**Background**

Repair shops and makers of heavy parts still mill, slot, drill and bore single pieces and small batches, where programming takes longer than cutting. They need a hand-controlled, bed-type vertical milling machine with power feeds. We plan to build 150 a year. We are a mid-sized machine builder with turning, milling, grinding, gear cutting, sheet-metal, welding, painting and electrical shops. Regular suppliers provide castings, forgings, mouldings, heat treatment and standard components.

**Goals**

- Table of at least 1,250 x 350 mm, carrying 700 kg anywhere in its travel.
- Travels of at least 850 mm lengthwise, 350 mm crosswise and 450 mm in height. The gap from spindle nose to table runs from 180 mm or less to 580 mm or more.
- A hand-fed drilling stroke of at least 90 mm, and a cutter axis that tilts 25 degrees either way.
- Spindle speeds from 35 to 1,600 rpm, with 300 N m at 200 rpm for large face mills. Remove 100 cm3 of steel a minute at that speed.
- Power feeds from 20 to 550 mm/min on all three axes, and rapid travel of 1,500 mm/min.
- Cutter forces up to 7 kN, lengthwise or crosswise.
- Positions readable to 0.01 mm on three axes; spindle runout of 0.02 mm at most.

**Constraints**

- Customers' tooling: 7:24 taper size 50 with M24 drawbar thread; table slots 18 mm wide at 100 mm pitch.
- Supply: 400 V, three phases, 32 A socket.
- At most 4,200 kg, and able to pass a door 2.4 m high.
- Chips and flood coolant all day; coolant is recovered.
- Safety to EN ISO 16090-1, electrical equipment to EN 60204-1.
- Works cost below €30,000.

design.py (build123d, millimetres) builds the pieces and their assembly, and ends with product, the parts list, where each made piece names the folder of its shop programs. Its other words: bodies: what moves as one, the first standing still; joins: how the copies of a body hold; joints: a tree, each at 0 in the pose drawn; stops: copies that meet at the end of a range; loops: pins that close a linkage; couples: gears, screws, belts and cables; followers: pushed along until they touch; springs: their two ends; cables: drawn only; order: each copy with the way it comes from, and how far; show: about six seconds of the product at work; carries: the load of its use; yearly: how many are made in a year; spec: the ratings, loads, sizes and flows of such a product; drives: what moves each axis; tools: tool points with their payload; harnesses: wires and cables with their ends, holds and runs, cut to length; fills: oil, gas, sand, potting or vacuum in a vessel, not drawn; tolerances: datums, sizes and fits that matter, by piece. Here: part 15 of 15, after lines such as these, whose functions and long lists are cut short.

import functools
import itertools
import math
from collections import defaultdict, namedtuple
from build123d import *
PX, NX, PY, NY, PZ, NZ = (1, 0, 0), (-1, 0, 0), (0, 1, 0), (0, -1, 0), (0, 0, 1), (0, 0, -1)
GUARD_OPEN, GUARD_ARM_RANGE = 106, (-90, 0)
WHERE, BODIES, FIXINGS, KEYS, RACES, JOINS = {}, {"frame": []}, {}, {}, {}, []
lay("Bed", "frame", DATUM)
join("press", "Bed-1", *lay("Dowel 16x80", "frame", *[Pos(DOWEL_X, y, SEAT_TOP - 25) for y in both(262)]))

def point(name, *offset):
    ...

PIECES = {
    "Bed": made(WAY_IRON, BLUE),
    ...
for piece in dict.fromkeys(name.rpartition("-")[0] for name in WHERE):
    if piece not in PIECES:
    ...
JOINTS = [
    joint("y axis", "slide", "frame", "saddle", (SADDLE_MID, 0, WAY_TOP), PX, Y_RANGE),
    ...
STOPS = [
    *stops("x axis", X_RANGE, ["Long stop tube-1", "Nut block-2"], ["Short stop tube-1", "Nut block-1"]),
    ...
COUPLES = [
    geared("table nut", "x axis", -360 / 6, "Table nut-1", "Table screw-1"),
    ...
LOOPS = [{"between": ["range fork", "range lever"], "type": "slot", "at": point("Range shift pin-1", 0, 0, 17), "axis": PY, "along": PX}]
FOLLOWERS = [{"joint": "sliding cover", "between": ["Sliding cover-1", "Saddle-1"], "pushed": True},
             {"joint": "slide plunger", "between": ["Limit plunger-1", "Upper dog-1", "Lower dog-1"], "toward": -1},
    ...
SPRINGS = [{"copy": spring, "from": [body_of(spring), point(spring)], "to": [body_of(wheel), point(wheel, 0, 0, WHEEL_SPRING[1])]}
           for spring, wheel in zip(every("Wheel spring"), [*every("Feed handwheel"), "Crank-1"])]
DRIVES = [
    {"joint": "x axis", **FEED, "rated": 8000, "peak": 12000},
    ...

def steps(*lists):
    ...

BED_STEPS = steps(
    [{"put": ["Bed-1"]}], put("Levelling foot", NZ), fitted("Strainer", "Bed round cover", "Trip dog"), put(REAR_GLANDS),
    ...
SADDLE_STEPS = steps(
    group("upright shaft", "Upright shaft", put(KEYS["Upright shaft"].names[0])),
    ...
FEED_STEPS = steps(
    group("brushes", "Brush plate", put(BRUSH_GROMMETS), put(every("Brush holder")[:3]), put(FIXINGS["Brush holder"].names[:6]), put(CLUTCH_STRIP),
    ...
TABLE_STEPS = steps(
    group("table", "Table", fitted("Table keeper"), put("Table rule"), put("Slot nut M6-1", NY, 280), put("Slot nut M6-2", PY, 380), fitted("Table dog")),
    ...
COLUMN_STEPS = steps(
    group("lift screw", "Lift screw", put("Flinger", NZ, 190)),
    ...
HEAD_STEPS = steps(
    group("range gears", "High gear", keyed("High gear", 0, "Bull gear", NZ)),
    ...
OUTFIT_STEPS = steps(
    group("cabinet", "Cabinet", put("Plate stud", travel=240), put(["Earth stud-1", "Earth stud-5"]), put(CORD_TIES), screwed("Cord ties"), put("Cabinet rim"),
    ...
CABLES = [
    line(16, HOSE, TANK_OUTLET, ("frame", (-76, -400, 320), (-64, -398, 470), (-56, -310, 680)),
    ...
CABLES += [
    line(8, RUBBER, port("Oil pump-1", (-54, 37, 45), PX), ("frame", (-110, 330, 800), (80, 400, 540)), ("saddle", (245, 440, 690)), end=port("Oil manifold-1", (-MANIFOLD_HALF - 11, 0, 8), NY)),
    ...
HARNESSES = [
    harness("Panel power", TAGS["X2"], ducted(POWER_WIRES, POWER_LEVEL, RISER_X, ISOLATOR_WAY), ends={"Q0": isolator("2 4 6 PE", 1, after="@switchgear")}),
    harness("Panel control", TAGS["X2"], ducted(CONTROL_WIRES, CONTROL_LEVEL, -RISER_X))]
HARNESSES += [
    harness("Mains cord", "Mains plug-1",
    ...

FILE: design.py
product = {
    "name": "Bed-type vertical milling machine",
    "yearly": 150,
    "pieces": PIECES,
    "bodies": BODIES,
    "joins": JOINS,
    "joints": JOINTS,
    "stops": STOPS,
    "couples": COUPLES,
    "loops": LOOPS,
    "followers": FOLLOWERS,
    "springs": SPRINGS,
    "drives": DRIVES,
    "tools": [{"on": "Table-1", "at": point("Table-1"), "payload_kg": 800}, {"on": "Spindle-1", "at": point("Spindle-1"), "payload_kg": 15}],
    "carries": [{"on": ["Table-1"], "newtons": 7850}],
    "fills": [{"in": "Coolant tank-1", "of": "water", "litres": 18}, {"in": "Feed box-1", "of": "mineral oil", "litres": 2},
              {"in": "Head housing-1", "of": "mineral oil", "litres": 3.7}],
    "cables": CABLES,
    "harnesses": HARNESSES,
    # Each of these pairs is lined up and screwed together; then its dowel holes are reamed through both pieces.
    "tolerances": {"together": [["Head housing", "Head lid"], ["Head housing", "Motor plate"], ["Feed base", "Feed box"], ["Bed", "Column"], ["Bed", "Feed base"],
                                ["Table", "End tray"], ["Saddle", "Nut block"]]},
    "order": steps(BED_STEPS, SADDLE_STEPS, FEED_STEPS, TABLE_STEPS, COLUMN_STEPS, HEAD_STEPS, OUTFIT_STEPS),
    "show": [{"move": {"quill lock": 70, "z axis": 280, "swivel": 20}, "seconds": 0.9},
             {"move": {"swivel": 0, "guard": GUARD_OPEN, "x axis": -150, "y axis": -60}, "seconds": 0.9},
             {"move": {"z axis": -40, "quill": -60, "guard height": -70, "spindle": 720}, "seconds": 1.1},
             {"move": {"x axis": -660, "spindle": 2160}, "seconds": 1.4, "steady": True},
             {"move": {"y axis": 110, "spindle": 2880}, "seconds": 0.7, "steady": True},
             {"move": {"x axis": 0, "spindle": 4320}, "seconds": 1.5, "steady": True},
             {"move": {"y axis": 0, "z axis": 0, "quill": 0, "guard height": 0, "guard": 0}, "seconds": 0.9}],
    "spec": {"grams": 3660000,
             "size": [None, None, 2120], "volts": 400, "watts": 9000,
             "mates": [["Spindle-1", "SK50 spindle"], ["Table-1", "T-slot 18"], ["Motor plate-1", "IEC 132 B5 bell"], ["Feed base-1", "IEC 90 B5 bell"]],
             "work": [{"drive": "x axis", "by": "motor", "out": "x axis", "travel": 950, "newtons": 8000, "rated": 12000},
                      {"drive": "y axis", "by": "motor", "out": "y axis", "travel": 400, "newtons": 8000, "rated": 12000},
                      {"drive": "z axis", "by": "motor", "out": "z axis", "travel": 500, "newtons": 5000, "rated": 12000}],
             "flows": [{"of": "water", "bar": 0.4, "in": point("Hose tail-1", 0, 0, 40), "out": point("Coolant nozzle-1", 4, 0, 0),
                        "open": {"coolant cock": 0}, "shut": {"coolant cock": -90}, "bore": 5}],
             "loads": [{"on": "Spindle-1", "newtons": 8000, "way": PY, "at": point("Spindle-1")}, {"joint": "spindle", "newton_metres": 350}]},
}
